**Product:** a four-wheeled, battery-electric research rover platform.

**Who needs it and why**
- An electrical engineering faculty tests sensors and driving software on it, and shows it at open days.

**What it must do**
- Carry a 20 kg payload in an open bay at its middle.
- Drive at 1.5 m/s.
- Drive forwards and sideways and turn on the spot. The change from forwards to sideways, at a standstill, takes no more than 1.5 s.
- Climb a 10° ramp fully laden, and stand on it with the power off.
- Cross 15 mm door sills at full speed.
- Run for 3 hours between charges on 36 V, to suit the lab's chargers.
- Stop at once when a button on top is pressed.

**What it must fit**
- An 800 mm clear doorway, driving straight.
- A lift car 1400 mm deep.
- Payloads with four M8 fixing points on a 140 x 60 mm rectangle.
- The lab's 24 inch monitor on its stand, a stereo camera 165 mm wide, two small lidars, an embedded computer and a radio.

**Limits**
- No more than 80 kg without payload, so that four people can lift it into a van.
- Indoor use on dry, hard floors.
- Visitors must be able to see the wiring on one side during demonstrations.
- Students change sensors often, without drilling the frame.

**Volume, cost and making**
- One a year.
- A mid-priced product: good bought components are acceptable, but nothing exotic.
- The maker is a small fabrication and machine shop. It can't pay for moulds, dies or patterns for a single unit, and one or two technicians assemble it with hand tools.

---

I start with the weight on a wheel. My mass budget is 63 kg, but a heavier count with wheel brakes comes to about 71 kg, so I size for that until the rover is weighed. With 20 kg of payload it is 91 kg, or an average of 223 N on a wheel. On the ramp, 91 x 9.81 x sin 10° = 155 N pulls it back.

**Going sideways over a sill**

Skid steering can't drive sideways. Mecanum wheels can, but sideways they meet a sill with their small rollers. A 50 mm roller meets a 15 mm sill at 66° round from its lowest point, a 250 mm tyre at 28°. So each wheel gets a pneumatic tyre and its own steering through ±90°. Turning on the spot needs only 53° at a 750 mm wheelbase and 560 mm track.

A hub motor keeps the drive inside the wheel. The ramp asks 155 N x 0.125 m / 4 = 4.8 N m of each, and rolling resistance brings it to about 5.3 N m. The bought motor gives 5 N m rated and 12 N m peak. 115 rpm would make just 1.5 m/s on the full 125 mm radius, and a laden tyre rolls on a little less, so the drives allow 120 rpm. Its spring-applied brake holds 6 N m. Four give 24 N m against the 19.4 N m that the ramp needs; three would let the rover roll.

**Forty millimetres above the tyre**

The kingpin axis passes through the tyre's middle, so drive force has no lever on the steering. The price is that bearing, pulley and arm must fit between the tyre's crown at 250 mm and the frame's underside at 290 mm. Between the fork's top and the arm there are 17.5 mm. Two stacked 10 mm angular bearings don't fit; one crossed roller bearing, 40 x 65 x 10, does. A side force of 0.8 x 223 N at the floor tips it with about 48 N m, or 2 x 48 / 0.052 = 1.8 kN on the rollers. Side force, wheel load and the pull of both belt spans bring it to about 3 kN, against a rating of 10.6 kN.

A gear motor on top of the kingpin would rise 98 mm, through the deck. I hang it 160 mm inboard and drive through a 15 mm wide 5M belt on 20 and 60 teeth. Turning the laden tyre on the spot takes about 3 N m (0.8 x 223 N x 17 mm). The motor's 8 N m becomes 24 N m at the wheel; I rate the axis at 15. At the drive's 4 A limit the gearbox gives about 10 N m and the belt pulls 630 N, below its 700 N. A second bearing in the arm carries the shaft's end. A magnetic ring in the large pulley gives the true wheel angle, and a pin stops the fork at 95°.

**Springing without crossing the wheel's sweep**

Rigid wheels would leave one hanging on an uneven floor. Wishbones at hub height would cross the circle of about 130 mm radius that tyre, fork and axle lead sweep. So a milled aluminium slider runs on two hardened 16 mm poles, 160 mm inboard and 130 mm apart. It moves 10 mm up and 12 mm down. Two springs of 4.5 N/mm carry the frame on each wheel, and bump springs join in after 3 mm. Foam pads beside the kingpin meet the frame after 6 mm, because the arm bends under a blow. Greased bushes damp by friction.

At full travel springs and bump springs push with 2 x (4.5 x 23 + 500) = 1.2 kN. With the 160 mm lever that puts about 700 N on each pole's lower end. The pole sees 700 x 37.5 / 402 = 65 MPa.

The fork is 6 mm S355, bent to a Z. Under an upward load its weakest place is the foot at the end of the axle slot, where 42 mm of width remain: 223 x 66 / 252 = 58 MPa laden. It yields at about 1.35 kN, six times that load. A sideways skid bends the leg more, at the screw holes of its cable clip: (223 x 52 + 178 x 220) / 312 = 163 MPa.

**A frame with a hole in the middle**

A flat deck right across would lift the payload and leave no bay. I weld a perimeter of 30 x 50 x 1.5 tube, 1150 x 670 mm with cut corners, and hang two 30 mm square spines under it, 150 mm above the floor. They stand 140 mm apart, directly under the payload's screws. They hold the poles' lower lugs too, and ties stop them from being pulled apart. With a threefold shock the payload puts 300 N on each spine; over 620 mm between posts that is about 35 MPa.

Four 6 mm cross bars take the poles' tops and the deck, tray and battery screws. The springs bend them most from pole to pole. Bars 30 mm wide all along would see 110 x 185 / 150 = 136 MPa there at rest, and 408 with a threefold shock, against 235 for S235. So they are S355, and 40 mm wide in that part. The poles' seats are reamed after welding, lug and bar in line, since welding moves them. Each pole slides up through its lug until its shoulder meets the bar, so the height between lug and bar needs no close tolerance.

**Making one**

With no moulds, tube is sawn, plate is cut by laser, and covers and housings are printed in PETG. That asks for flat faces on the printer's bed and covers divided into pieces. Arms, sliders, pulleys and axle clamps are milled from aluminium. The decks are 9 mm routed plywood. Camera and lidars sit on orange printed housings that clamp round the rails, so nobody drills the frame. Four black ones flank those on the sides.

**Power, stopping and leads**

Computer, monitor, sensors, brakes and slow driving take about 180 W. One 36 V, 12 Ah pack lasts 2.4 h, so I fit two, 864 Wh, in slotted-profile cages on the front deck. The monitor stands on the rear deck.

The button opens a two-channel line that cuts wheel torque and closes the brakes without software. Half a second later the contactors drop.

Each wheel's 8 mm cable leaves through the axle and hangs in a free 400 mm loop, which takes up the steering; a slack run beyond it takes up the travel. Every drive lead has a keyed plug. I leave the right side and rear right corner uncovered for visitors; at 36 V that is acceptable for shock, but dust and fingers can get in, and a child can pull at leads fused at 20 A and at the fuse block's feed, behind a 50 A breaker. A clear, vented polycarbonate cover must close both, taller than its neighbours to clear the radio, and with a way in for the monitor's two leads. Its walls have to be worked out round the leads that cross to the bay, the neighbouring covers and the right lidar; until then this side isn't safe for visitors' hands.

**Putting it together**

The frame is welded and coated first. Each corner is built and its belt tensioned on the bench, then brought in low and hung on its poles, so a whole corner can come out again for service. At the front, the battery module above it must come off first. Rail housings, payload pads and tubs follow. The tray goes on open, everything is plugged in, and then come covers, decks, battery modules and monitor.

**Check against the brief**

- Payload 20 kg: met at rest with its weight centred on the pads; the cross bars then see at most 110 x 185 / 207 = 98 MPa, beside the poles' holes. With a threefold shock the spines see 35 MPa and the cross bars 3 x 98 = 294 against 355; shocks in them are to be tested. The pads take M8 on 140 x 60 mm.
- Speed 1.5 m/s: met by calculation, to be tested. The drives' limit of 120 rpm is enough down to a rolling radius of 120 mm; on the full 125 mm it gives 1.57 m/s.
- Sideways and on the spot: met. 90° takes 1 s of the 1.5 s allowed, at 90°/s; the time under load is to be tested.
- Ramp: met for the short climbs that a building has. 5.3 N m against 5 N m rated makes (5.3 / 5)² = 1.12 times the rated heat, and a 10 m ramp takes 20 s at 0.5 m/s. Long climbing can overheat the motors, so the drives must limit their current over time.
- Standing on the ramp: met only while all four brakes work, 24 against 19.4 N m.
- Sills of 15 mm at full speed: not shown. The wheel has only 10 mm of upward travel, and at its end the fork yields. The blow, with the tyre's give, has to be worked out, then tested.
- Three hours: 4.8 h by calculation, to be tested. The lab has to say whether its 36 V chargers suit the modules' three-contact sockets and 5 A fuses.
- Stop button: on the front panel. The brakes' 192 N stop the laden rover in 91 x 1.57² / (2 x 192) = 0.58 m on the level, plus their delay, which is to be tested. Down the ramp only 192 - 155 = 37 N are left and it rolls on for 3 m: missed there. The wheels need 12 N m brakes: 384 - 155 = 229 N stop it in 0.49 m plus the delay, and three hold it parked, but they take room beside the fork, where the brake's back has only 1 mm to the leg. A wheel with a flat enough brake has to be found, or the leg moved inboard. The model below still lacks these brakes, a stronger fork, a closed top on the belt guard and the clear cover; all four hold up its release.
- Doorway: met, 681 of 800 mm over the housings' screws. With the wheels across it is 810 mm, so it must go through straight.
- Lift: met, 1161 of 1400 mm long.
- Mass under 80 kg: 72 kg estimated, to be weighed. That is the 71 kg of the sums above and about 0.6 kg for the cross bars' wider middles and the belt shields, which moves those sums by less than 1%. Stronger brakes and the clear cover add more.
- Equipment: the 165 mm camera, lidars, computer and radio have their places; the monitor's three foot screws have to be checked against the lab's stand.
- Visible wiring: met through the open right side, which stays unsafe until it has its clear cover.
- Sensor changes: met without drilling the frame, but the tapping screws wear their holes in the plastic. How many changes a housing stands is to be tested. The seats need threaded inserts, which aren't in the model yet.
- Making: met, no piece needs its own mould, die or pattern. Assembly by one or two technicians with hand tools is to be tried.
- Cost: not costed; parts and shop hours have to be priced.

The weak spot is a hard blow on one wheel. At full travel the pads add roughly another 1 kN. The cross bars aren't shown to hold: 600 N at one pole gives 600 x 425 / 610 x 185 / 207 = 374 MPa against 355 in a bar that only rests on the rails, so the welded frame has to be worked out as a whole. The fork goes past yield, 2.2 against 1.35 kN, and drops of 50 mm can bend it. More travel would cure it, but there is no height for it, so the fork must be made stronger before release.

The belt guard ends at the slider. That would leave the small pulley's belt back open between the slider's pillars, so a 2 mm aluminium shield closes the gap. The large pulley's top is still open, under the deck: missed. Fingers can be drawn in, so the guard must close it too. Its room under the rail has to be worked out, since at full bump only 290 - 286.2 = 3.8 mm are left above the pulley.

design.py (build123d, millimetres) builds the pieces and their assembly, and ends with product, the parts list, where each made piece names the folder of its shop programs. Its other words: bodies: what moves as one, the first standing still; joins: how the copies of a body hold; joints: a tree, each at 0 in the pose drawn; stops: copies that meet at the end of a range; couples: gears, screws, belts and cables; rolls: how it runs on the floor; springs: their two ends; cables: drawn only; order: each copy with the way it comes from, and how far; show: about six seconds of the product at work; along: threaded on before the wire is fixed; bends: pressed aside as the other moves; carries: the load of its use; yearly: how many are made in a year; spec: the ratings, loads, sizes and flows of such a product; drives: what moves each axis; tools: tool points with their payload. Part 1 of 4:

FILE: design.py
"""Four-wheeled research rover: four sprung, steered hub-motor wheels under a welded tube frame. The front looks along -y."""
import math

from build123d import *


# ---- Frame
FRAME_L, FRAME_W, FRAME_CUT = 1150, 670, 70
RAIL_W, RAIL_H, RAIL_Z = 30, 50, 290
TUBE, TUBE_R = 30, 3
TUBE_WALL = 1.5
MITRE = 22.5
VENT_D = 4  # lets the air out of closed tubes in welding
PLATE_T = 6
SPINE_X, SPINE_Z, SPINE_L = 70, 150, 920
BAR_W, BAR_Z = 30, 295  # cross bars under the decks
BAR_MID_W, BAR_MID_X = 40, 150  # they are wider from pole to pole, where they bend most
EAR_X, EAR_Y, EAR_R, BAR_SCREW_X = 282, 55, 12, 200
LUG_Z, LUG_R = 154, 20
BRIDGE_TOP, BRIDGE_SCREWS = 336, [(18, 327), (40, 327)]
PAD_R, PAD_END_R, PAD_BOLT_Y, PAD_T = 31, 13, 30, 9
INNER_X, INNER_Y = FRAME_W / 2 - RAIL_W, FRAME_L / 2 - RAIL_W
SPINE_TOP = SPINE_Z + TUBE
DECK_Z = BAR_Z + PLATE_T

# ---- Wheels
WHEELBASE, TRACK = 750, 560
TYRE_R, TYRE_W, RIM_R, BEAD_R, TREAD_BLOCKS = 125, 58, 80, 75, 30
AXLE_D, AXLE_FLAT, AXLE_END = 16, 6.5, 104
STATOR_TEETH, MAGNETS, STATOR_R, STACK = 27, 30, 52.5, 28
HUB_SCREWS = [(66.5 * math.cos(k * math.pi / 3), 66.5 * math.sin(k * math.pi / 3)) for k in range(6)]
HUB_BEARING, HUB_BEARING_Z = (17, 35, 10), (10, -22)  # 6003-2RS; the inboard one passes over the axle's shank
COIL_END, HALL_BOARD_R, HALL_BOARD_W = 4, 50, 8
HALL_SENSOR, HALL_R, HALL_STEP = (1.5, 4, 3), 50.8, 3 * 360 / STATOR_TEETH  # three slots apart for 120 degrees of phase
BRAKE_R, BRAKE_DISC_R, BRAKE_SQUARE, BRAKE_POST_R, BRAKE_AIR = 45, 38, 28, 42, 0.1
BRAKE_FRONT, BRAKE_DISC_Z, BRAKE_DISC_T, BRAKE_COIL_Z, BRAKE_BACK = -27, -31, 3, -35.6, -48
BRAKE_LEAD_Z = (BRAKE_COIL_Z + BRAKE_BACK) / 2

# ---- Steering, measured from the kingpin with +x outboard
STEER_RANGE, STEER_STOP = 90, 95
BELT_PITCH, BELT_W, BELT_TEETH, BIG_TEETH, SMALL_TEETH, BELT_C = 5, 15, 106, 60, 20, 160  # HTD 5M
BELT_BACK, BELT_LAND, GROOVE_DEPTH, GROOVE_R, GROOVE_FLANK, GROOVE_TIP_R = 1.17, 0.57, 2.16, 1.6, 6, 0.48  # belt and groove of HTD 5M
BIG_R, SMALL_R = (teeth * BELT_PITCH / (2 * math.pi) for teeth in (BIG_TEETH, SMALL_TEETH))
IDLER_X, IDLER_SLOT_Y, IDLER_TRAVEL, IDLER_D, IDLER_W, IDLER_HUB_D, IDLER_HUB_L = -110, 27, 3, 30, 16, 12, 17  # tensions the belt
IDLER_NUT, IDLER_NUT_H, IDLER_NUT_Z, JACK_L = 10, 5, 3, 12  # square nut M6 and the jack screw that pushes it
FORK_Z, FORK_R, FORK_BEND_R, LEG_X, LEG_W = 254, 50, 8, 49, 60
FOOT_W, FOOT_END, FOOT_TAPER, FOOT_TOP = 76, 124, 12, TYRE_R - AXLE_FLAT
CROWN_L, CROWN_W = 70, 40  # window that leaves 9 mm over the tyre's crown
AXLE_SLOT, AXLE_SLOT_Z, AXLE_SLOT_X = 18, 138, 66
FORK_EAR_W, FORK_EAR_L, STOP_X, STOP_D, STOP_BORE = 14, 76, 70, 8, 7.97
FORK_TOP = FORK_Z + PLATE_T
RING_NIP = 0.2  # the pulley stands off the fork, so that its screws clamp the bearing's outer ring
PULLEY_Z, PULLEY_H, PULLEY_LIP_D = FORK_TOP + RING_NIP, 16, 57
BELT_Z = PULLEY_Z + PULLEY_H / 2
PULLEY_HOLES = [(39 * math.cos(math.radians(a)), 39 * math.sin(math.radians(a))) for a in (45, 135, 225, 315)]
SLEW_D, SLEW_OD, SLEW_B, SLEW_PITCH, SLEW_Z, DUST_CAP_T = 40, 65, 10, 52, 264, 1  # crossed roller bearing
KINGPIN_FLANGE, KINGPIN_FLANGE_T, KINGPIN_H, KINGPIN_SPIGOT, KINGPIN_SPIGOT_H = 47, 2.5, 15.6, 16, 6
KINGPIN_HOLES = [(x * 11, y * 11) for x in (-1, 1) for y in (-1, 1)]
ARM_Z, ARM_T, ARM_W, ARM_NOSE, ARM_TAIL, ARM_SINK = 277.5, 10, 86, 20, 32, 3.5
CODE_RING, CODE_RING_PLAY = (86, 72, 1.5), 0.2  # lies flush in the pulley, clear of the root of the lip that clamps the bearing
READER_X, READER_L, READER_W, READER_TAB = -(CODE_RING[0] + CODE_RING[1]) / 4, 16, 10, 15
ARM_GROOVE_W, ARM_GROOVE_DEPTH, ARM_GROOVE_Y, ARM_GROOVE_X = 6.6, 6, -20, -66  # way of the encoder's cable
READER_SCREW = (READER_X - READER_TAB, 0)
STRAP_SPAN, STRAP_X, STRAP_BORE = 13, 6 - BELT_C - ARM_TAIL, 4  # cable tie on the arm's tail
ARM_STRAP_HOLES = [(STRAP_X, ARM_GROOVE_Y + y) for y in (-8, 8)]
CLAMP_X, CLAMP_L, CLAMP_W, CLAMP_H, CLAMP_GAP = -84, 40, 44, 24, 1
CLAMP_HOLES = [(x * 10, y * 14) for x in (-1, 1) for y in (-1, 1)]
MOTOR_Z, MOTOR_D, MOTOR_BOSS, MOTOR_PCD, GEARBOX_L, CAN_L = 251, 42, 25, 35, 66, 30
SHAFT_D, SHAFT_L, SHAFT_KEY_W, SHAFT_KEY_L, SHAFT_KEY_R = 12, 35, 4, 16, 7.5  # parallel key DIN 6885
MOTOR_HOLES = [(x * MOTOR_PCD / 8**0.5, y * MOTOR_PCD / 8**0.5) for x in (-1, 1) for y in (-1, 1)]
PINION_H, PINION_FLANGE_D, PINION_FLANGE_T, PINION_ROOM = 20, 36, 1.5, 1.5
OUTBOARD_OD, OUTBOARD_B, OUTBOARD_LIP = 24, 6, 20  # 6901-2RS in the arm carries the shaft's end
GUARD_GAP, GUARD_WALL, GUARD_H, GUARD_FLOOR, GUARD_DEEP, GUARD_STEP, GUARD_LUG_T = 1.5, 3.5, 16.5, 2.5, 20.5, 3, 3  # belt guard
GUARD_SCREWS, GUARD_BLUNT = [(-110, -36), (-88, -8), (-124, -6), (-74, 36)], (41, 77)
SKID_T, SKID_R, SKID_W, SKID_HALF, SKID_DROP, SKID_HOLE = 3, 3, 36, 47, 22, 7.5  # the strap under the steering motor
WHEEL_CABLE, CLIP_W, CLIP_T, CLIP_REACH = 8, 10, 1.2, 12  # nylon P-clips at both ends of the wheel cable's free loop
FORK_CLIP, SLIDER_CLIP = (22, 232, 10), (44, 186, 110)  # y, z and slope of the cable in each clip
FORK_CLIP_SCREWS, SLIDER_CLIP_SCREWS = ([(s * (y + CLIP_REACH * math.sin(math.radians(slope))), z - CLIP_REACH * math.cos(math.radians(slope))) for s in (-1, 1)] for y, z, slope in (FORK_CLIP, SLIDER_CLIP))

# ---- Suspension
POLE_X, POLE_Y, POLE_D, POLE_FIT = TRACK / 2 - BELT_C, 65, 16, 0.04
POLE_PROUD, POLE_SPIGOT, POLE_SPIGOT_H, POLE_WASHER_T = 2, 10, 5, 3  # a pole slides through its lug, and its spigot stands in the cross bar
POLE_Z, LUG_TOP = LUG_Z - POLE_PROUD, LUG_Z + PLATE_T
POLE_L = BAR_Z + POLE_SPIGOT_H - POLE_Z
SEAT_D, SEAT_T = 39, 2  # the springs' seats
BUMP, DROOP, BUFFER_T, DROOP_RING_D, RING_BORE = 10, 12, 4, 38, POLE_D + 0.6
BUMP_RING_D, BUMP_RING_NOSE, BUMP_RING_H, BUMP_FREE = 26, 21, 16, 3  # a pair takes 1000 N at the end of travel
CUP_D, CUP_BORE, CUP_H = 31, 27, BUMP_FREE + BUMP_RING_H - BUMP  # holds the bump spring; its rim ends the slider's travel
BUMP_PAD_D, BUMP_PAD_H, BUMP_PAD_FREE, BUMP_PAD_X, BUMP_PAD_Y = 18, 8, 6, 8, 32  # two pads beside the kingpin stop the wheel, however the arm bends
LEDGE_Z, LEDGE_ROOM, LEDGE_R = BAR_Z - BUMP_PAD_FREE - BUMP_PAD_H, 3, 7  # the pads lie on ledges in the arm's nose
BUMP_PADS = [(BUMP_PAD_X, s * BUMP_PAD_Y) for s in (-1, 1)]
SLIDER_Z = LUG_TOP + BUFFER_T + DROOP
SLIDER_T, SLIDER_TOP, SLIDER_R, HOUSING_W, PILLAR_Y, PILLAR_W, WEB_TOP = 40, 248, 5.5, 32, 35, 16, MOTOR_Z + 6
PILLAR_HOLES = [(x * 11, y * PILLAR_Y) for x in (-1, 1) for y in (-1, 1)]
PILLAR_DOWELS, DOWEL_D, DOWEL_BORE, DOWEL_L, DOWEL_HOLE_L = [(0, -PILLAR_Y), (0, PILLAR_Y)], 5, 4.97, 16, 11
DOWEL_SLOT_L = 7  # one dowel places the arm; the other only clocks it, in a slot that points at the first
SHIELD_SCREWS = [(-PILLAR_Y, 250), (PILLAR_Y, 250)]  # y and z of the belt shield's screws
BUSH_D, BUSH_L = 18, 15  # wrapped plain bush
QUILL_D, QUILL_BORE, BOND_GAP = 24, 17, 0.04  # sleeve of two bushes, and the room for retaining compound
QUILL_Z, QUILL_TOP = SLIDER_Z + 1, BAR_Z - BUMP_FREE - BUMP_RING_H
QUILL_L = QUILL_TOP - QUILL_Z
SPRING_OD, SPRING_WIRE, SPRING_COILS, SPRING_FREE = 38.6, 2.8, 3, 58  # 4.5 N/mm
SPRING_Z = SLIDER_TOP + SEAT_T
SPRING_FITTED = BAR_Z - SPRING_Z
THREAD_DEPTH = {4: (10, 13), 5: (12, 15), 6: (16, 20)}  # thread and drilled depth of blind holes
CLIP_THREAD = (8, 10)

# ---- Decks, tray and tubs
DECK_T, DECK_EDGE, DECK_GAP = 9, 267, 1
DECK_TOP = DECK_Z + DECK_T
DECK_POLE_D = 20  # room for the poles' screws
SHEET_T, SHEET_R = 2, 2
TRAY_X, TRAY_Y, TRAY_TOP = 294, 266, DECK_Z + SHEET_T
TRAY_WIRE_HOLE, TRAY_WIRE_D = (122, 228), 25
TUB_X, TUB_Y, TUB_T, TUB_R, TUB_GAP = 174, 167, 1.5, 1.5, 0.5
TUB_SCREW_Y, TUB_NOTCH = (55, 150), 19
TUB_FLOOR = SPINE_TOP + TUB_T

# ---- Covers
BAY_X, BAY_Y, BAY_CUT_X, BAY_CUT_Y = 172, 165, 96, 104
COVER_X, COVER_Y, COVER_TOP, WALL, SEAM = 270, 265, 400, 3, 0.6
COVER_H, COVER_LIP, BOSS_R = COVER_TOP - TRAY_TOP, 10, 5
SIDE_BRACKET_Y, CLINCH_HOLE = 60, {4: 5.4, 5: 6.4}
COVER_VENTS, PANEL_VENTS, VENT_HOLE, VENT_PITCH = (160, 234, 16, 7), (0, -238, 28, 5), 3, 5.5
BRACKET_W, BRACKET_L, BRACKET_H, BRACKET_SCREW_Z = 20, 23, 46, 37
PANEL_T, REAR_TOP, REAR_FACE_Y, REAR_BROW_Y, REAR_BROW_Z = 4, 408, 148, 112, 368
HOUSING_SCREWS = [(x * 89, y) for x in (-1, 1) for y in (BAY_Y + 7, COVER_Y - 7)]
KEY_PANEL_SCREWS = [(x * 89, y) for x in (-1, 1) for y in (REAR_FACE_Y + 7, COVER_Y - 7)]
ENTRY_X, ENTRY_Z, ENTRY_L, ENTRY_W, ENTRY_PITCH = -50, 365, 34, 14, 6  # grommet of the battery leads
STOP_Y, STOP_HOLE, STOP_TRAVEL = -205, 22.3, 5
STOP_RIB_X, STOP_RIB_H = 20, 12  # ribs that take a blow on the stop button
KEYPAD_AT, KEYPAD, KEY_PITCH = (0, 226), 60, 14
STATUS_AT, STATUS_SIZE, RESET_AT = (68, 203), (44, 34), (-60, 246)
SERVICE_AT, SERVICE_L, SERVICE_ROOM = (-73, 382), 18, (11, 19)  # the pocket takes the moulding of a USB A plug
BOARD_Y, BOARD_L, BOARD_W, BOARD_R, BOARD_T, STANDOFF_H, STANDOFF_FLATS = 215, 110, 72, 3, 1.6, 12, 5.5
BOARD_HOLES = [(x * (BOARD_L / 2 - 5), y * (BOARD_W / 2 - 5)) for x in (-1, 1) for y in (-1, 1)]
BOARD_PLUGS = {"CAN": (-36, -29), "computer": (-19, -29), "inertial": (0, -29), "watchdog": (20, -29), "supply": (36, -29),
               "right lidar": (-36, 29), "keypad": (-11, 29), "display": (15, 29), "left lidar": (34, 29)}
STAND_X, STAND_Y, STAND_L, STAND_FOOT, STAND_SHELF, STAND_H = -266, 148, 136, 26, 64, 82
STAND_SCREWS = [(STAND_X - 15, STAND_Y + y * 50) for y in (-1, 1)]
RADIO_X, RADIO_SIZE, RADIO_SCREW_Y = -228, (45, 135, 14), 50

# ---- Housings that clamp on the rails
ORANGE_L, BLACK_L, SLEEVE_H, SLEEVE_D, SLEEVE_Z, LID_T = 196, 164, 72, 39, 281, 5
SLEEVE_SCREW_IN, SLEEVE_SEAT_X, SLEEVE_SEAT_Y, SLEEVE_PLAY = 4.5, 24, 19, 0.4
SLEEVE_NIP = 0.6  # the lid lies on the rail before it meets the housing
SLEEVE_TOP, BLACK_Y = SLEEVE_Z + SLEEVE_H, (ORANGE_L + BLACK_L) / 2 + 1
CAMERA_L, CAMERA_H, CAMERA_D, CAMERA_Y, CAMERA_Z, CAMERA_SCREW_X = 165, 30, 30, -532, 390, 15
RAMP_W, RAMP_FOOT, RAMP_TOP, RAMP_RIBS = 120, 38, 29, 24
CAMERA_WALL_W, CAMERA_WALL_T, CAMERA_WALL_H, CAMERA_WIRE_Z, SENSOR_FOOT_T = 52, 5, 45, 385, 3
MONITOR_W, MONITOR_H, MONITOR_Y, MONITOR_Z, MONITOR_TILT = 552, 330, 372, 419, 15
MONITOR_FOOT_Y, MONITOR_SCREWS = 430, [(-40, -28), (40, -28), (0, 50)]  # three threads in the foot
MONITOR_KEYS = [(110 + 13 * k, 5) for k in range(5)]

# ---- Battery modules, measured from the middle of the cage's underside
MODULE_X, MODULE_Y, CAGE, CAGE_H, PROFILE = 148, -408, 240, 100, 20
SLOT_W, SLOT_LIP, SLOT_ROOM, SLOT_DEPTH, CORE_D = 6.2, 1.8, 11, 6, 4.2  # profile 20 x 20, slot 6
CAGE_MID, CAGE_BAR_L, CAGE_POST_L = (CAGE - PROFILE) / 2, CAGE - 2 * PROFILE, CAGE_H - 2 * PROFILE
CAGE_SHEET, CAGE_TONGUE, CAGE_PLAY, LID_WINDOW = 6, 4, 1, (150, 126)
INLET_L, INLET_Y, FLOOR_INLET_W, DECK_INLET_W = 120, 90, 7, 11  # the fan's air comes in through deck and floor
FLOOR_TOP, LID_TOP = (PROFILE + CAGE_SHEET) / 2, CAGE_H - (PROFILE - CAGE_SHEET) / 2
TOP_W, TOP_CUT, TOP_Z = 172, 10, 136
TOP_SCREWS = [(x * 73, y * 73) for x in (-1, 1) for y in (-1, 1)]
PACK_SCREWS = [(x * 80, y * 80) for x in (-1, 1) for y in (-1, 1)]
ISOLATOR_AT, ISOLATOR, ISOLATOR_H, ISOLATOR_SCREW = (-47, 23), 64, 30, 26
METER_AT, METER_SIZE = (32, 42), (32, 56)
GRILLE_AT, GRILLE_HOLE, GRILLE_PITCH, FAN_SCREW = (25, -40), 4.4, 6.2, 25
CHARGE_AT, CHARGE_SCREW_Y, LAMP_AT, OUTLET_AT = (-52, -36), 15, (-39, -70), (-42, 70)
FUSE_Z, FUSE_SCREW_X = 107, 7
HANDLE_PITCH, HANDLE_H, HANDLE_FOOT = 134, 35, 7
HOLD_W, HOLD_H, HOLD_L, HOLD_SCREW, HOLD_REAR_X, HOLD_TAB_R = 20, 18, 20, 12, 235, 8  # two steel angles screw each module to the cross bars
PEG_D, PEG_HOLE, CUBE_BORE = 10, 10.2, 10.2
PEGS = [(s * MODULE_X + x * CAGE_MID, MODULE_Y + y * CAGE_MID) for s in (-1, 1) for x, y in ((s, -1), (s, 1))]

SIGNS = [(-1, -1), (1, -1), (-1, 1), (1, 1)]
CORNER_NAMES = ["front right", "front left", "rear right", "rear left"]
BAR_Y = [-WHEELBASE / 2 - POLE_Y, -WHEELBASE / 2 + POLE_Y, WHEELBASE / 2 - POLE_Y, WHEELBASE / 2 + POLE_Y]
TRAY_SCREWS = [(x * EAR_X, y * (BAR_Y[2] - EAR_Y)) for x, y in SIGNS]
DECK_SCREWS = [(x * a, y) for x in (-1, 1) for a, y in ((BAR_SCREW_X, BAR_Y[1]), (BAR_SCREW_X, BAR_Y[0]), (EAR_X, BAR_Y[0] - EAR_Y))]
HOLD_INNER, HOLD_REAR = (MODULE_X - CAGE / 2 - HOLD_SCREW, BAR_Y[0]), (HOLD_REAR_X, MODULE_Y + CAGE / 2 + HOLD_SCREW)
HOLD_SCREWS = [(s * x, y) for s in (-1, 1) for x, y in (HOLD_INNER, HOLD_REAR)]
CORNER_COVERS = [(-1, -1), (1, -1), (1, 1)]  # the rear right corner and the right side lie open

# Each kind of lead has a plug of its own size, with two cut corners as its key
PLUGS = {"Plus": (9, 11), "Minus": (8, 12), "Supply": (8, 16), "Auxiliary": (7, 13), "Wheel": (12, 14), "Steering": (10, 10), "Stop": (5, 12), "Bus": (4, 13), "Signal": (4, 8), "Data": (6, 15),
         "Computer supply": (7, 10), "Relay supply": (6, 9), "Logic supply": (5, 10)}
SOCKET_H, SOCKET_WALL, PLUG_NOSE, PLUG_H, PLUG_KEY, PLUG_TIGHT = 5, 1, 4, 8, 1.5, 0.04

# Bought electronics in cases: size, sockets on top, distance of the two M4 holes underneath, places (x, y, z, turn)
UNITS = {
    "Wheel drive": ((80, 50, 26), ["Supply", "Supply", "Bus", "Bus", "Stop", "Stop", "Wheel"], 64, [(x * 225, y * 190, TRAY_TOP, y * 90) for x, y in SIGNS]),
    "Steering drive": ((60, 42, 20), ["Supply", "Bus", "Bus", "Signal", "Steering"], 44, [(x * 168, y * 203, TRAY_TOP, y * 90) for x, y in SIGNS]),
    "Fuse block": ((90, 50, 28), ["Plus", "Minus"] + 5 * ["Supply"], 74, [(-222, -48, TRAY_TOP, 90)]),
    "Converter 19 V": ((64, 50, 24), ["Auxiliary"] + 2 * ["Computer supply"], 48, [(-222, 40, TRAY_TOP, 90)]),
    "Converter 12 V": ((60, 45, 22), ["Auxiliary", "Relay supply", "Auxiliary"], 44, [(222, -66, TRAY_TOP, 90)]),
    "Converter 5 V": ((50, 40, 20), ["Auxiliary"] + 2 * ["Logic supply"], 34, [(222, 2, TRAY_TOP, 90)]),
    "Safety relay": ((66, 45, 30), ["Relay supply", "Stop", "Stop", "Stop", "Signal", "Signal", "Stop", "Stop"], 50, [(222, 64, TRAY_TOP, 90)]),
    "Supply supervisor": ((84, 52, 24), ["Plus", "Minus", "Minus", "Plus", "Plus", "Minus", "Auxiliary", "Auxiliary"], 62, [(ENTRY_X, -214, TRAY_TOP, 90)]),
    "Contactor": ((80, 44, 30), ["Plus", "Plus", "Stop"], 64, [(52, -214, TRAY_TOP, 90)]),
    "Computer": ((116, 112, 46), ["Computer supply"] + 5 * ["Data"], 80, [(0, 106, TUB_FLOOR, 0)]),
    "Brake chopper": ((104, 54, 30), ["Supply", "Stop"], 80, [(0, -108, TUB_FLOOR, 0)]),
    "Inertial sensor": ((44, 30, 12), ["Signal"], 28, [(0, -36, TUB_FLOOR, 0)]),
}

LOW = (Align.CENTER, Align.CENTER, Align.MIN)
HIGH = (Align.CENTER, Align.CENTER, Align.MAX)
CUT = Mode.SUBTRACT
PILOT = {2.9: 2.3, 3.5: 2.8, 4.2: 3.3}


def block(x0, x1, y0, y1, z0, z1, mode=Mode.ADD):
    """A box between two corners, in the part that is being built."""
    with Locations(((x0 + x1) / 2, (y0 + y1) / 2, (z0 + z1) / 2)):
        Box(abs(x1 - x0), abs(y1 - y0), abs(z1 - z0), mode=mode)


def rounds(points, d, z0, z1, mode=CUT):
    """Upright holes, or with Mode.ADD bosses, from z0 to z1."""
    with Locations(*[(x, y, min(z0, z1)) for x, y in points]):
        Cylinder(d / 2, abs(z1 - z0), align=LOW, mode=mode)


def side_holes(points, d, x0, x1):
    """Holes along x from x0 to x1, at (y, z) points."""
    with Locations(*[Location((min(x0, x1), y, z), (0, 90, 0)) for y, z in points]):
        Cylinder(d / 2, abs(x1 - x0), align=LOW, mode=CUT)


def tapped(points, d, top, pitch):
    """Blind tapped holes from a top face."""
    thread, drilled = THREAD_DEPTH[d]
    rounds(points, d - pitch, top - drilled, top)
    rounds(points, d, top - thread, top)


def countersunk(points, d, top, depth):
    """Clearance holes with the 90 degree seat of ISO 10642."""
    rounds(points, d * 1.1, top - depth, top)
    with Locations(*[(x, y, top) for x, y in points]):
        Cone(d * 0.5, d * 1.12, d * 0.62, align=HIGH, mode=CUT)


def half_section(*points):
    """The (radius, height) outline of a round piece."""
    with BuildSketch(Plane.XZ) as section:
        Polygon(*points, align=None)
    return section.sketch


def honeycomb(x, y, columns, rows, pitch):
    return [(x + (i - (columns - 1) / 2 + (j % 2) / 2 - 0.25) * pitch, y + (j - (rows - 1) / 2) * pitch * math.sin(math.pi / 3)) for i in range(columns) for j in range(rows)]


def vents(points, flats, z0, z1, turn=30):
    """Six-sided holes, in the part that is being built."""
    with BuildSketch(Plane.XY.offset(z0)) as holes:
        with Locations(*points):
            RegularPolygon(flats / 2, 6, major_radius=False, rotation=turn)
    extrude(holes.sketch, amount=z1 - z0, mode=CUT)


def about(centre, points):
    return [(centre[0] + x, centre[1] + y) for x, y in points]


def square(half):
    return [(x * half, y * half) for x, y in SIGNS]


def unit_screws(name):
    _, _, pitch, places = UNITS[name]
    return [(x + s * pitch / 2 * round(math.cos(math.radians(turn))), y + s * pitch / 2 * round(math.sin(math.radians(turn))), z) for x, y, z, turn in places for s in (-1, 1)]


# ================================================================ frame
MITRE_LOSS = RAIL_W * math.tan(math.radians(MITRE))
SIDE_RAIL_L = FRAME_L - 2 * FRAME_CUT - MITRE_LOSS
END_RAIL_L = FRAME_W - 2 * FRAME_CUT - MITRE_LOSS
CORNER_RAIL_L = FRAME_CUT * math.sqrt(2) - MITRE_LOSS
POST_L, BAY_POST_L, TIE_L = BAR_Z - SPINE_TOP, BRIDGE_TOP - SPINE_TOP, 2 * SPINE_X - TUBE
SPINE_HOLES = [(s * y, 0) for s in (-1, 1) for y in TUB_SCREW_Y]
BRIDGE_HOLES = [(x, z - BRIDGE_TOP + RAIL_H / 2) for x, z in BRIDGE_SCREWS]


def tube(length, height, mitred=False, holes=()):
    """Rectangular tube along x; a mitred one has its long side at -y."""
    with BuildPart() as part:
        with BuildSketch(Plane.YZ):
            RectangleRounded(TUBE, height, TUBE_R)
            RectangleRounded(TUBE - 2 * TUBE_WALL, height - 2 * TUBE_WALL, TUBE_R - TUBE_WALL, mode=CUT)
        extrude(amount=length / 2 + TUBE * mitred, both=True)
        if mitred:
            with BuildSketch():
                Polygon((-length / 2 - MITRE_LOSS, -TUBE), (length / 2 + MITRE_LOSS, -TUBE), (length / 2 - MITRE_LOSS, TUBE), (-length / 2 + MITRE_LOSS, TUBE), align=None)
            extrude(amount=height, both=True, mode=Mode.INTERSECT)
        rounds([(0, 0)], VENT_D, -height / 2, 0)
        if holes:
            rounds(holes, PILOT[4.2], 0, height / 2)
    return part.part


def make_side_rail():
    return tube(SIDE_RAIL_L, RAIL_H, mitred=True)


def make_end_rail():
    return tube(END_RAIL_L, RAIL_H, mitred=True)


def make_corner_rail():
    return tube(CORNER_RAIL_L, RAIL_H, mitred=True)


def make_spine():
    return tube(SPINE_L, TUBE, holes=SPINE_HOLES)


def make_post():
    return tube(POST_L, TUBE)


def make_spine_tie():
    return tube(TIE_L, TUBE)


def make_bay_post():
    return tube(BAY_POST_L, TUBE)


def make_bridge():
    """Two small screws in its front are fixing points for a payload's cable."""
    with BuildPart() as bridge:
        add(tube(TIE_L, RAIL_H))
        with BuildSketch(Plane.XZ):
            with Locations(*BRIDGE_HOLES):
                Circle(PILOT[2.9] / 2)
        extrude(amount=TUBE / 2, mode=CUT)
    return bridge.part


def make_spine_cap():
    """Covers the whole sawn end of the tube; its seam is dressed flush."""
    with BuildPart() as cap:
        with BuildSketch():
            RectangleRounded(TUBE, TUBE, TUBE_R)
        extrude(amount=SHEET_T)
    return cap.part


BAR_TAB_Y = HOLD_REAR[1] - BAR_Y[1]
BAR_TAPPED = [(s * x, y) for s in (-1, 1) for x, y in ((HOLD_INNER[0], 0), (BAR_SCREW_X, 0), (HOLD_REAR_X, BAR_TAB_Y), (EAR_X, EAR_Y))]
BAR_POLES = [(-POLE_X, 0), (POLE_X, 0)]
STRIKER_X, STRIKER_Y = TRACK / 2 + BUMP_PAD_X - BUMP_PAD_D / 2, POLE_Y - BUMP_PAD_Y + BUMP_PAD_D / 2  # the bar's ends widen over the bump pads and are welded to the rails all along


def make_cross_bar():
    with BuildPart() as bar:
        with BuildSketch() as outline:
            Rectangle(2 * INNER_X, BAR_W)
            with Locations((0, BAR_W / 2)):
                Rectangle(2 * BAR_MID_X, 2 * (BAR_MID_W - BAR_W))
            with Locations((-EAR_X, EAR_Y / 2), (EAR_X, EAR_Y / 2)):
                SlotCenterToCenter(EAR_Y, 2 * EAR_R, rotation=90)
            with Locations((-HOLD_REAR_X, BAR_TAB_Y / 2), (HOLD_REAR_X, BAR_TAB_Y / 2)):
                SlotCenterToCenter(BAR_TAB_Y, 2 * HOLD_TAB_R, rotation=90)
            with Locations(*[(s * (STRIKER_X + INNER_X) / 2, -STRIKER_Y / 2) for s in (-1, 1)]):
                Rectangle(INNER_X - STRIKER_X, STRIKER_Y)
            fillet([v for v in outline.vertices() if abs(abs(v.Y) - BAR_W / 2) < 0.01 and abs(v.X) < INNER_X - 1], 5)
            fillet([v for v in outline.vertices() if abs(v.Y + STRIKER_Y) < 0.01 and abs(v.X) < INNER_X - 1], BUMP_PAD_D / 2)
            with Locations(*BAR_POLES):  # the springs bear here
                Circle(SEAT_D / 2)
        extrude(amount=PLATE_T)
        rounds(BAR_TAPPED, 5, 0, PLATE_T)
        rounds(BAR_POLES, POLE_SPIGOT, 0, PLATE_T)  # H7, reamed in line with the lugs after welding
    return bar.part


def make_pole_lug():
    with BuildPart() as lug:
        with BuildSketch():
            Circle(LUG_R)
            Rectangle(POLE_X - SPINE_X - TUBE / 2, 2 * LUG_R, align=(Align.MAX, Align.CENTER))
            Circle(POLE_D / 2, mode=CUT)  # H7, reamed after welding
        extrude(amount=PLATE_T)
    return lug.part


def pad_outline():
    lean = math.asin((PAD_R - PAD_END_R) / PAD_BOLT_Y)
    wide, end = (PAD_R * math.cos(lean), PAD_R * math.sin(lean)), (PAD_END_R * math.cos(lean), PAD_BOLT_Y + PAD_END_R * math.sin(lean))
    with BuildSketch() as outline:
        with BuildLine():
            for s in (-1, 1):
                ThreePointArc((s * wide[0], -wide[1]), (s * PAD_R, 0), (s * wide[0], wide[1]))
                ThreePointArc((-end[0], s * end[1]), (0, s * (PAD_BOLT_Y + PAD_END_R)), (end[0], s * end[1]))
            for x, y in SIGNS:
                Line((x * wide[0], y * wide[1]), (x * end[0], y * end[1]))
        make_face()
        with Locations((0, -PAD_BOLT_Y), (0, PAD_BOLT_Y)):
            Circle(4.5, mode=CUT)
    return outline.sketch


def make_pad_plate():
    with BuildPart() as plate:
        extrude(pad_outline(), amount=PLATE_T, dir=(0, 0, 1))
    return plate.part


def make_payload_pad():
    with BuildPart() as pad:
        extrude(pad_outline(), amount=PAD_T, dir=(0, 0, 1))
        chamfer(pad.faces().sort_by(Axis.Z)[-1].outer_wire().edges(), 1)
    return pad.part


# ================================================================ hub motor wheel (one bought unit; z is its axis, +z outboard)
def make_tyre():
    half = TYRE_W / 2
    with BuildPart() as tyre:
        with BuildSketch(Plane.XZ):
            with BuildLine():
                Polyline((RIM_R + 1, -24), (RIM_R + 0.2, -21), (BEAD_R, -20), (BEAD_R, 20), (RIM_R + 0.2, 21), (RIM_R + 1, 24))
                for s in (-1, 1):
                    ThreePointArc((RIM_R + 1, s * 24), (98, s * half), (115, s * 23))
                ThreePointArc((115, -23), (TYRE_R, 0), (115, 23))
            make_face()
            with Locations((98, 0)):
                Ellipse(20, 23, mode=CUT)  # air in the inner tube
            with Locations((TYRE_R - 1, -7), (TYRE_R - 1, 7)):
                Rectangle(5, 2, mode=CUT)  # tread grooves
        revolve(axis=Axis.Z)
        for s in (-1, 1):
            with PolarLocations(119, TREAD_BLOCKS, 3 * s):
                with Locations(Location((0, 0, s * 19), (0, -s * 42, 0))):
                    Box(5, 3, 18, mode=CUT)  # shoulder sipes
    return tyre.part


def hub_windows():
    with BuildSketch(Plane.XY.offset(22)) as windows:
        Circle(40)
        Circle(22, mode=CUT)
        with PolarLocations(31, 6):
            Rectangle(24, 4, mode=CUT)
    return windows.sketch


def make_hub_shell():
    with BuildPart() as shell:
        revolve(half_section((0, 30), (16, 30), (20, 26), (42, 26), (44, 27), (60, 26), (72, 22), (75, 24), (RIM_R, 24), (RIM_R, 21), (BEAD_R, 20), (BEAD_R, -20), (RIM_R, -21), (RIM_R, -24),
                             (72, -24), (72, -20), (61, -20), (61, 18), (58, 20), (22, 20), (22, 9), (17.5, 9), (17.5, 20), (13, 20), (13, 23), (0, 23)), axis=Axis.Z)
        extrude(hub_windows(), amount=6, mode=CUT)
        with PolarLocations(66, 6, 30):
            with Locations((0, 0, 22)):
                Cylinder(3, 4, align=LOW)
        rounds(HUB_SCREWS, 4, -20, -11)
    return shell.part


def make_hub_trim():
    with BuildPart() as trim:
        extrude(hub_windows(), amount=2)
    return trim.part


def make_hub_cover():
    with BuildPart() as cover:
        revolve(half_section((8.2, -29), (20, -29), (23, -26), (58, -26), (61, -24), (71.8, -24), (71.8, -20), (61, -20), (61, -17), (57, -17), (57, -22), (22, -22), (22, -11),
                             (17.5, -11), (17.5, -22), (13, -22), (13, -24), (8.2, -24)), axis=Axis.Z)
        with BuildSketch(Plane.XY.offset(-29)):  # drives the brake's disc
            RectangleRounded(BRAKE_SQUARE, BRAKE_SQUARE, 3)
            Circle(8.2, mode=CUT)
        extrude(amount=-4)
        rounds(HUB_SCREWS, 4.3, -24, -20)
    return cover.part


def make_brake_disc():
    with BuildPart() as disc:
        with BuildSketch(Plane.XY.offset(BRAKE_DISC_Z)):
            Circle(BRAKE_DISC_R)
            RectangleRounded(BRAKE_SQUARE + 0.05, BRAKE_SQUARE + 0.05, 3, mode=CUT)
        extrude(amount=BRAKE_DISC_T / 2, both=True)
    return disc.part


def make_brake_armature():
    with BuildPart() as armature:
        with BuildSketch(Plane.XY.offset(BRAKE_COIL_Z)):
            Circle(BRAKE_R)
            Circle(22, mode=CUT)
            with PolarLocations(BRAKE_POST_R, 3):
                Circle(2.55, mode=CUT)
        extrude(amount=BRAKE_DISC_Z - BRAKE_DISC_T / 2 - BRAKE_AIR - BRAKE_COIL_Z)
    return armature.part


def make_brake_magnet():
    plate = BRAKE_DISC_Z + BRAKE_DISC_T / 2 + BRAKE_AIR
    with BuildPart() as magnet:
        with BuildSketch(Plane.XY.offset(BRAKE_BACK)):
            Circle(BRAKE_R)
            Circle(AXLE_D / 2, mode=CUT)
            with Locations((AXLE_FLAT, 0)):
                Rectangle(AXLE_D / 2, AXLE_D, align=(Align.MIN, Align.CENTER))
        extrude(amount=BRAKE_COIL_Z - BRAKE_BACK)
        chamfer(magnet.faces().sort_by(Axis.Z)[0].outer_wire().edges(), 1)
        with PolarLocations(BRAKE_POST_R, 3):
            rounds([(0, 0)], 5, BRAKE_COIL_Z, plate, Mode.ADD)
        with BuildSketch(Plane.XY.offset(plate)):
            Circle(BRAKE_R)
            Circle(24, mode=CUT)
        extrude(amount=BRAKE_FRONT - plate)
    return magnet.part


def make_rotor_ring():
    with BuildPart() as ring:
        Cylinder(61.02, STACK + 2)  # shrunk into the shell
        Cylinder(56, STACK + 2, mode=CUT)
    return ring.part


def make_rotor_magnets():
    with BuildPart() as magnets:
        with BuildSketch():
            Circle(56)
            Circle(STATOR_R + 0.6, mode=CUT)
            with PolarLocations(54, MAGNETS):
                Rectangle(3, 1.2, mode=CUT)
        extrude(amount=STACK / 2, both=True)
    return magnets.part


def hall_places():
    """The floors of the Hall sensors' notches, in three slot mouths at the stack's inboard end."""
    return [Rot(0, 0, 180 + k * HALL_STEP) * Pos(HALL_R, 0, -STACK / 2) for k in (-1, 0, 1)]


def make_hub_stator():
    _, wide, long = HALL_SENSOR
    with BuildPart() as stator:
        with BuildSketch():
            Circle(STATOR_R)
            with PolarLocations(0, STATOR_TEETH, 180 / STATOR_TEETH):
                Polygon((36, -1.9), (50, -3.6), (50, -1), (54, -1), (54, 1), (50, 1), (50, 3.6), (36, 1.9), align=None, mode=CUT)
            Circle(30, mode=CUT)
        extrude(amount=STACK / 2, both=True)
        with Locations(*hall_places()):
            Box(STATOR_R - HALL_R, wide + 0.2, long + 0.2, align=(Align.MIN, Align.CENTER, Align.MIN), mode=CUT)
        with BuildSketch():  # three-armed carrier
            Circle(15)
            with PolarLocations(21, 3):
                Rectangle(22, 12)
            Circle(10, mode=CUT)
        extrude(amount=2, both=True)
    return stator.part


def make_hub_windings():
    with BuildPart() as coils:
        with PolarLocations(43, STATOR_TEETH):
            Box(12, 8, STACK + 2 * COIL_END)
            Box(12, 4.8, STACK, mode=CUT)
        with Locations((0, 0, -STACK / 2 - COIL_END)):  # star point and phase links
            Cylinder(40, 1, align=HIGH)
            Cylinder(38, 1, align=HIGH, mode=CUT)
    return coils.part


def make_hall_board():
    """Lies on the coils' ends; its sensors stand on their legs in the stator's notches and face the magnets."""
    with BuildPart() as board:
        with BuildSketch(Plane.XY.offset(-STACK / 2 - COIL_END)):
            SlotArc(CenterArc((0, 0), HALL_BOARD_R, 180 - HALL_STEP, 2 * HALL_STEP), HALL_BOARD_W)
        extrude(amount=-1.6)
        with Locations(*hall_places()):
            with Locations((HALL_SENSOR[0] / 2, 0, 0)):
                Box(*HALL_SENSOR, align=LOW)
                Box(0.4, 3, COIL_END, align=HIGH)
    return board.part


def make_hub_axle():
    seat, b, (outboard, inboard) = HUB_BEARING[0] / 2, HUB_BEARING[2], HUB_BEARING_Z
    with BuildPart() as axle:
        revolve(half_section((0, outboard + b), (seat, outboard + b), (seat, outboard), (10, outboard), (10, inboard + b), (seat, inboard + b), (seat, inboard + 0.5), (AXLE_D / 2, inboard),
                             (AXLE_D / 2, 1 - AXLE_END), (AXLE_D / 2 - 1, -AXLE_END), (4.5, -AXLE_END), (4.5, -4), (0, -4)), axis=Axis.Z)
        block(AXLE_FLAT, AXLE_D, -AXLE_D, AXLE_D, -AXLE_END, BRAKE_COIL_Z, CUT)
        with BuildSketch(Plane.YZ):  # the leads come out to the stator here
            with Locations((0, -6.5)):
                Circle(4)
        extrude(amount=AXLE_D, both=True, mode=CUT)
        side_holes([(0, BRAKE_LEAD_Z)], 2.5, -AXLE_D, 0)  # and to the brake's coil here
    return axle.part


def make_hub_bearing_inner_ring():
    d, _, b = HUB_BEARING
    with BuildPart() as ring:
        revolve(half_section((d / 2, 0), (10.7, 0), (10.7, 2.5), (14.5, 3.5), (14.5, b - 3.5), (10.7, b - 2.5), (10.7, b), (d / 2, b)), axis=Axis.Z)
    return ring.part


def make_hub_bearing_outer_ring():
    _, od, b = HUB_BEARING
    with BuildPart() as ring:
        revolve(half_section((10.8, 0), (od / 2, 0), (od / 2, b), (10.8, b), (10.8, b - 2.47), (14.55, b - 3.45), (14.55, 3.45), (10.8, 2.47)), axis=Axis.Z)
    return ring.part


# ================================================================ steering
def fork_top_outline():
    """The fork's top plate from above, with the two ears that meet the stop pin."""
    with BuildSketch() as top:
        Circle(FORK_R)
        Rectangle(LEG_X + PLATE_T, LEG_W, align=(Align.MAX, Align.CENTER))
        for s in (-1, 1):
            with Locations(Rot(0, 0, s * (180 - STEER_STOP))):
                with Locations((FORK_EAR_L - 20, -s * (STOP_D + FORK_EAR_W) / 2)):
                    RectangleRounded(40, FORK_EAR_W, 3)
        SlotOverall(CROWN_L, CROWN_W, rotation=90, mode=CUT)
        with Locations(*PULLEY_HOLES):
            Circle(2.75, mode=CUT)
    return top.sketch


def fork_foot_outline():
    start = LEG_X + PLATE_T + FORK_BEND_R
    half = [(-start, LEG_W / 2), (-start - 3, LEG_W / 2), (-start - FOOT_TAPER, FOOT_W / 2), (FOOT_TAPER - FOOT_END, FOOT_W / 2), (-FOOT_END, FOOT_W / 4)]
    with BuildSketch() as foot:
        Polygon(*half, *[(x, -y) for x, y in reversed(half)], align=None)
        fillet([v for v in foot.vertices() if v.X < -start - 4], 8)
        with Locations(*about((CLAMP_X, 0), CLAMP_HOLES)):
            Circle(3.3, mode=CUT)
    return foot.sketch


def make_fork():
    """z = 0 is the floor."""
    top_bend, foot_bend, outer = (FORK_BEND_R - LEG_X, FORK_Z - FORK_BEND_R), (-LEG_X - PLATE_T - FORK_BEND_R, FOOT_TOP + FORK_BEND_R), FORK_BEND_R + PLATE_T
    with BuildPart() as fork:
        with BuildSketch(Plane.XZ):
            for centre, side in ((top_bend, (Align.MAX, Align.MIN)), (foot_bend, (Align.MIN, Align.MAX))):
                with BuildSketch(mode=Mode.PRIVATE) as bend:
                    Circle(outer)
                    Circle(FORK_BEND_R, mode=CUT)
                    Rectangle(outer, outer, align=side, mode=Mode.INTERSECT)
                with Locations(centre):
                    add(bend.sketch)
            with Locations((-LEG_X, foot_bend[1])):
                Rectangle(PLATE_T, top_bend[1] - foot_bend[1], align=(Align.MAX, Align.MIN))
        extrude(amount=LEG_W / 2, both=True)
        with BuildSketch(Plane.XY.offset(FORK_Z)):
            add(fork_top_outline())
            with Locations((top_bend[0], 0)):
                Rectangle(FORK_R, 2 * FORK_R, align=(Align.MAX, Align.CENTER), mode=CUT)
        extrude(amount=PLATE_T)
        with BuildSketch(Plane.XY.offset(FOOT_TOP - PLATE_T)):
            add(fork_foot_outline())
        extrude(amount=PLATE_T, dir=(0, 0, 1))
        block(-AXLE_SLOT_X, -LEG_X, -AXLE_SLOT / 2, AXLE_SLOT / 2, FOOT_TOP - PLATE_T, AXLE_SLOT_Z, CUT)
        side_holes(FORK_CLIP_SCREWS, 4, -LEG_X - PLATE_T, -LEG_X)
    return fork.part


def make_axle_clamp():
    """z = 0 is the underside; the saddle presses the axle's flat on the fork's foot."""
    centre = AXLE_FLAT - CLAMP_GAP
    with BuildPart() as clamp:
        with BuildSketch():
            RectangleRounded(CLAMP_L, CLAMP_W, 3)
        extrude(amount=CLAMP_H)
        with BuildSketch(Plane.YZ):
            with Locations((0, centre)):
                Circle(AXLE_D / 2)
                Rectangle(AXLE_D, centre, align=(Align.CENTER, Align.MAX))
        extrude(amount=CLAMP_L, both=True, mode=CUT)
        rounds(CLAMP_HOLES, 6, 0, CLAMP_H)
    return clamp.part


def pulley_teeth(pitch_r, teeth, start):
    """HTD 5M: a round root, flared flanks and rounded tips."""
    tip, flank = pitch_r - BELT_LAND, math.radians(GROOVE_FLANK)
    centre = tip - GROOVE_DEPTH + GROOVE_R
    root = (centre - GROOVE_R * math.sin(flank), GROOVE_R * math.cos(flank))
    mouth = (root[0] + GROOVE_DEPTH, root[1] + GROOVE_DEPTH * math.tan(flank))
    with BuildSketch() as groove:
        with BuildLine():
            ThreePointArc(root, (centre - GROOVE_R, 0), (root[0], -root[1]))
            Polyline((root[0], -root[1]), (mouth[0], -mouth[1]), mouth, root)
        make_face()
    with BuildSketch() as outline:
        Circle(tip)
        with PolarLocations(0, teeth):
            add(groove.sketch, mode=CUT)
        fillet([v for v in outline.vertices() if math.hypot(v.X, v.Y) > tip - 0.01], GROOVE_TIP_R)
    return outline.sketch.rotate(Axis.Z, start)


def make_steering_pulley():
    with BuildPart() as pulley:
        extrude(pulley_teeth(BIG_R, BIG_TEETH, 0), amount=PULLEY_H)
        rounds([(0, 0)], SLEW_OD, 0, SLEW_Z + SLEW_B - PULLEY_Z)  # H7
        rounds([(0, 0)], PULLEY_LIP_D, 0, PULLEY_H)
        with Locations((0, 0, 0)):
            Cone(SLEW_OD / 2 + 0.5, SLEW_OD / 2, 0.5, align=LOW, mode=CUT)
        rounds(PULLEY_HOLES, 5, 0, PULLEY_H)
        with BuildSketch(Plane.XY.offset(PULLEY_H)):
            Circle((CODE_RING[0] + CODE_RING_PLAY) / 2)
            Circle((CODE_RING[1] - CODE_RING_PLAY) / 2, mode=CUT)
        extrude(amount=-CODE_RING[2], mode=CUT)
    return pulley.part


def make_slewing_outer_ring():
    p, h, c = SLEW_PITCH / 2 + 0.25, 2.7, SLEW_B / 2
    with BuildPart() as ring:
        revolve(half_section((p, 0), (SLEW_OD / 2 - 0.5, 0), (SLEW_OD / 2, 0.5), (SLEW_OD / 2, SLEW_B - 0.5), (SLEW_OD / 2 - 0.5, SLEW_B), (p, SLEW_B), (p, c + h), (p + h, c), (p, c - h)), axis=Axis.Z)
        for z in (0.5, SLEW_B - 1.5):  # the seals' lips
            revolve(half_section((p - 0.47, z), (p, z), (p, z + 1), (p - 0.47, z + 1)), axis=Axis.Z)
    return ring.part


def make_slewing_inner_ring():
    p, h, c = SLEW_PITCH / 2, 2.7, SLEW_B / 2
    with BuildPart() as ring:
        revolve(half_section((SLEW_D / 2 + 0.5, 0), (p - 0.25, 0), (p - 0.25, c - h), (p, c - h), (p + h, c), (p, c + h), (p - 0.25, c + h), (p - 0.25, SLEW_B), (SLEW_D / 2 + 0.5, SLEW_B),
                             (SLEW_D / 2, SLEW_B - 0.5), (SLEW_D / 2, 0.5)), axis=Axis.Z)
    return ring.part


KINGPIN_D, KINGPIN_PILOT = SLEW_D - 0.01, KINGPIN_SPIGOT - 0.01  # h6
INNER_SPACER = (KINGPIN_FLANGE, SLEW_D + 0.1, ARM_Z - SLEW_Z - SLEW_B)
OUTER_SPACER = (SLEW_OD - 0.1, PULLEY_LIP_D, SLEW_Z - FORK_TOP - DUST_CAP_T)
LEAD_IN = 0.5


def make_kingpin():
    r, pilot, top = KINGPIN_D / 2, KINGPIN_PILOT / 2, KINGPIN_H + KINGPIN_SPIGOT_H
    with BuildPart() as pin:
        revolve(half_section((0, 0), (KINGPIN_FLANGE / 2, 0), (KINGPIN_FLANGE / 2, KINGPIN_FLANGE_T), (r, KINGPIN_FLANGE_T), (r, KINGPIN_H - LEAD_IN), (r - LEAD_IN, KINGPIN_H),
                             (pilot, KINGPIN_H), (pilot, top - LEAD_IN), (pilot - LEAD_IN, top), (0, top)), axis=Axis.Z)
        tapped(KINGPIN_HOLES, 4, KINGPIN_H, 0.7)
    return pin.part


def ring(outside, bore, height):
    with BuildPart() as part:
        Cylinder(outside / 2, height, align=LOW)
        Cylinder(bore / 2, height, align=LOW, mode=CUT)
    return part.part


def make_dust_cap():
    """Shuts the bearing off from the tyre."""
    with BuildPart() as cap:
        Cylinder(SLEW_OD / 2 - 0.2, DUST_CAP_T, align=LOW)
    return cap.part


def make_inner_spacer():
    return ring(*INNER_SPACER)


def make_outer_spacer():
    return ring(*OUTER_SPACER)


def make_encoder_ring():
    return ring(*CODE_RING)


def arm_grooves():
    """The encoder reader's bed and the way of its cable in the arm's top."""
    ways = [(READER_W + 2, [(READER_X + 3, 0), READER_SCREW]), (ARM_GROOVE_W, [READER_SCREW, (ARM_GROOVE_X, ARM_GROOVE_Y), (-BELT_C - ARM_TAIL - 6, ARM_GROOVE_Y)]), (ARM_GROOVE_W, ARM_STRAP_HOLES)]
    with BuildSketch() as grooves:
        for width, points in ways:
            for a, b in zip(points, points[1:]):
                SlotCenterPoint(((a[0] + b[0]) / 2, (a[1] + b[1]) / 2), b, width)
    return grooves.sketch


def idler_slot(width):
    with BuildSketch() as slot:
        with Locations((IDLER_X, IDLER_SLOT_Y)):
            SlotCenterToCenter(2 * IDLER_TRAVEL, width, rotation=90)
    return slot.sketch

def idler_nut_pocket():
    with BuildSketch() as pocket:
        with Locations((IDLER_X, IDLER_SLOT_Y)):
            RectangleRounded(IDLER_NUT + 0.3, IDLER_NUT + 2 * IDLER_TRAVEL + 4.2, 2.1)
    return pocket.sketch


ARM_SCREWS, ARM_DOWELS, MOTOR_AXIS = about((-BELT_C, 0), PILLAR_HOLES), about((-BELT_C, 0), PILLAR_DOWELS), [(-BELT_C, 0)]
ARM_DOWEL_HOLE, ARM_DOWEL_SLOT = ARM_DOWELS
JACK_Z = IDLER_NUT_Z + IDLER_NUT_H / 2
LEDGE_DEPTH = ARM_Z + ARM_T - LEDGE_Z


def dowel_slot():
    with BuildSketch() as slot:
        with Locations(ARM_DOWEL_SLOT):
            SlotOverall(DOWEL_SLOT_L, DOWEL_D, rotation=90)
    return slot.sketch


def arm_ledges():
    """Rebates in the nose's corners, open to the side and the end, for the bump pads and the cross bars' ends."""
    size, inset = 2 * BUMP_PAD_D, BUMP_PAD_D / 2 + LEDGE_ROOM
    with BuildSketch() as ledges:
        with Locations(*[(BUMP_PAD_X - inset + size / 2, s * (BUMP_PAD_Y - inset + size / 2)) for s in (-1, 1)]):
            RectangleRounded(size, size, LEDGE_R)
    return ledges.sketch


def make_steering_arm():
    with BuildPart() as arm:
        with BuildSketch() as outline:
            with Locations((ARM_NOSE, 0)):
                Rectangle(ARM_NOSE + BELT_C + ARM_TAIL, ARM_W, align=(Align.MAX, Align.CENTER))
            fillet(outline.vertices(), 6)
            Circle(KINGPIN_SPIGOT / 2, mode=CUT)  # H7
            with Locations((READER_X, 0)):
                SlotOverall(READER_L, READER_W, mode=CUT)
            add(idler_slot(6.6), mode=CUT)
            add(dowel_slot(), mode=CUT)
        extrude(amount=ARM_T)
        for shape, depth in ((arm_grooves(), ARM_GROOVE_DEPTH), (idler_nut_pocket(), ARM_T - IDLER_NUT_Z), (arm_ledges(), LEDGE_DEPTH)):
            with BuildSketch(Plane.XY.offset(ARM_T)):
                add(shape)
            extrude(amount=-depth, mode=CUT)
        with Locations(Location((IDLER_X, ARM_W / 2, JACK_Z), (90, 0, 0))):  # M4 for the jack screw
            Cylinder(2, ARM_W / 2 - IDLER_SLOT_Y, align=LOW, mode=CUT)
        rounds(ARM_SCREWS, 6.6, 0, ARM_T)
        rounds(ARM_SCREWS, 11.5, ARM_T - ARM_SINK, ARM_T)
        rounds([ARM_DOWEL_HOLE], DOWEL_D, 0, ARM_T)  # H7
        rounds(MOTOR_AXIS, PINION_FLANGE_D + 3, 0, PINION_ROOM)
        rounds(MOTOR_AXIS, OUTBOARD_OD + BOND_GAP, 0, PINION_ROOM + OUTBOARD_B)
        rounds(MOTOR_AXIS, OUTBOARD_LIP, 0, ARM_T)
        countersunk(KINGPIN_HOLES, 4, ARM_T, ARM_T)
        rounds([(-STOP_X, 0)], STOP_BORE, 0, ARM_T)  # reamed for a press fit
        rounds(ARM_STRAP_HOLES, STRAP_BORE, 0, ARM_T)
        rounds([READER_SCREW, *GUARD_SCREWS], 3, 0, ARM_T)
    return arm.part


def make_encoder_reader():
    """z = 0 is the floor of the arm's groove."""
    with BuildPart() as reader:
        with BuildSketch():
            SlotOverall(READER_L - 0.4, READER_W - 0.4)
        extrude(amount=ARM_GROOVE_DEPTH - ARM_T - 0.7)
        with BuildSketch():
            SlotCenterPoint(((3 - READER_TAB) / 2, 0), (3, 0), READER_W + 1)
        extrude(amount=2)
        rounds([(-READER_TAB, 0)], 3.4, 0, 2)
    return reader.part


def belt_wheels(idler_y=None):
    """Big pulley, idler and small pulley: centre, pitch radius (negative for the belt's back), and the angles at which the belt runs on and off."""
    wheels = [((0, 0), BIG_R), *[((IDLER_X, idler_y), -IDLER_D / 2 - BELT_BACK)] * bool(idler_y), ((-BELT_C, 0), SMALL_R)]
    off = [(math.atan2(b[1] - a[1], b[0] - a[0]) - math.acos((ra - rb) / math.dist(a, b))) % math.tau for (a, ra), (b, rb) in zip(wheels, wheels[1:] + wheels[:1])]
    return [(centre, r, start, end) for (centre, r), start, end in zip(wheels, [off[-1] - math.tau] + off, off)]


def rim(centre, r, angle):
    return centre[0] + r * math.cos(angle), centre[1] + r * math.sin(angle)


def belt_runs(idler_y):
    """The length of belt on each wheel and in the span after it."""
    wheels = belt_wheels(idler_y)
    return [(r * (end - start), math.dist(rim(centre, r, end), rim(*after[:3]))) for (centre, r, start, end), after in zip(wheels, wheels[1:] + wheels[:1])]


def taut_idler():
    """Where in its slot the idler has taken up the belt's length."""
    tight, slack = IDLER_SLOT_Y - IDLER_TRAVEL, IDLER_SLOT_Y + IDLER_TRAVEL
    while slack - tight > 0.001:
        y = (tight + slack) / 2
        tight, slack = (y, slack) if sum(map(sum, belt_runs(y))) > BELT_TEETH * BELT_PITCH else (tight, y)
    return tight


IDLER_Y = taut_idler()
BELT_WHEELS, BELT_RUNS = belt_wheels(IDLER_Y), belt_runs(IDLER_Y)
BELT_START = -BIG_R * BELT_WHEELS[0][2]
PINION_PHASE = math.degrees(BELT_WHEELS[2][2] + (BELT_START - sum(map(sum, BELT_RUNS[:2]))) / SMALL_R)


def belt_point(s, h):
    """The point that lies s along the belt from the big pulley's outboard tooth, and h outside the pitch line."""
    s = (s + BELT_START) % (BELT_TEETH * BELT_PITCH)
    for (centre, r, start, end), (wrap, span) in zip(BELT_WHEELS, BELT_RUNS):
        if s < wrap:
            return rim(centre, r + h, start + s / r)
        if s < wrap + span:
            return rim(rim(centre, r + h, end), s - wrap, end + math.pi / 2)
        s -= wrap + span


def belt_loop(h, idler_y=None):
    """The outline that lies h outside the belt's pitch line."""
    wheels = belt_wheels(idler_y)
    with BuildSketch() as loop:
        with BuildLine():
            for (centre, r, start, end), (next_centre, next_r, next_start, _) in zip(wheels, wheels[1:] + wheels[:1]):
                ThreePointArc(*[rim(centre, r + h, angle) for angle in (start, (start + end) / 2, end)])
                Line(rim(centre, r + h, end), rim(next_centre, next_r + h, next_start))
        make_face()
    return loop.sketch


def make_belt_guard():
    """Belt and idler run in its channel, which has a floor wherever the fork doesn't sweep; z = 0 is the arm's underside."""
    with BuildSketch() as channel:
        add(belt_loop(BELT_BACK + GUARD_GAP, IDLER_SLOT_Y + IDLER_TRAVEL))
        add(idler_slot(IDLER_D + 2 * GUARD_GAP))
        add(belt_loop(-BELT_LAND - GROOVE_DEPTH - GUARD_GAP, IDLER_SLOT_Y - IDLER_TRAVEL), mode=CUT)
        Circle(BIG_R + GUARD_GAP)
        Rectangle(*GUARD_BLUNT, align=(Align.MAX, Align.CENTER))  # blunts the filler's tips
    with BuildPart() as guard:
        with BuildSketch():
            add(belt_loop(BELT_BACK + GUARD_GAP + GUARD_WALL))
            add(idler_slot(IDLER_D + 2 * (GUARD_GAP + GUARD_WALL)))
            with Locations(*GUARD_SCREWS):
                Circle(6)
        extrude(amount=-GUARD_DEEP)
        extrude(channel.sketch, amount=GUARD_DEEP - GUARD_FLOOR, dir=(0, 0, -1), mode=CUT)
        extrude(idler_slot(IDLER_HUB_D), amount=GUARD_DEEP, dir=(0, 0, -1), mode=CUT)  # way to the idler's screw
        block(-2 * BELT_C, SLIDER_T / 2 + 1 - BELT_C, -ARM_W, ARM_W, -GUARD_DEEP, 0, CUT)
        rounds([(0, 0)], 2 * (FORK_EAR_L + 4), -GUARD_DEEP, -GUARD_H)  # the sweep of the fork's ears
        rounds([(-STOP_X, 0)], STOP_D + 2, -GUARD_DEEP, 0)
        rounds([READER_SCREW], 4, -GUARD_LUG_T, 0)  # room for that screw's tip
        block(ARM_NOSE, ARM_W, -ARM_W, ARM_W, -GUARD_STEP, 0, CUT)  # clears the rail at full bump
        rounds(GUARD_SCREWS, 3.4, -GUARD_LUG_T, 0)
        rounds(GUARD_SCREWS, 7, -GUARD_DEEP, -GUARD_LUG_T)
    return guard.part


def make_idler_hub():
    r, top, bottom = IDLER_HUB_D / 2, BELT_Z + IDLER_W / 2 - ARM_Z, BELT_Z - IDLER_W / 2 - ARM_Z
    with BuildPart() as hub:
        revolve(half_section((3.05, 0), (r, 0), (r, top - 2), (r + 2, top - 2), (r + 2, bottom + 2), (r, bottom + 2), (r, -IDLER_HUB_L), (3.05, -IDLER_HUB_L)), axis=Axis.Z)
    return hub.part


def make_idler_roller():
    with BuildPart() as roller:
        Cylinder(IDLER_D / 2, IDLER_W)
        chamfer(roller.edges().filter_by(GeomType.CIRCLE), 0.3)
        Cylinder(IDLER_HUB_D / 2 + 0.5, IDLER_W, mode=CUT)
        Cylinder(IDLER_HUB_D / 2 + 2.03, IDLER_W - 3.94, mode=CUT)
    return roller.part


def make_idler_nut():
    with BuildPart() as nut:
        Box(IDLER_NUT, IDLER_NUT, IDLER_NUT_H, align=LOW)
        rounds([(0, 0)], 6, 0, IDLER_NUT_H)
    return nut.part
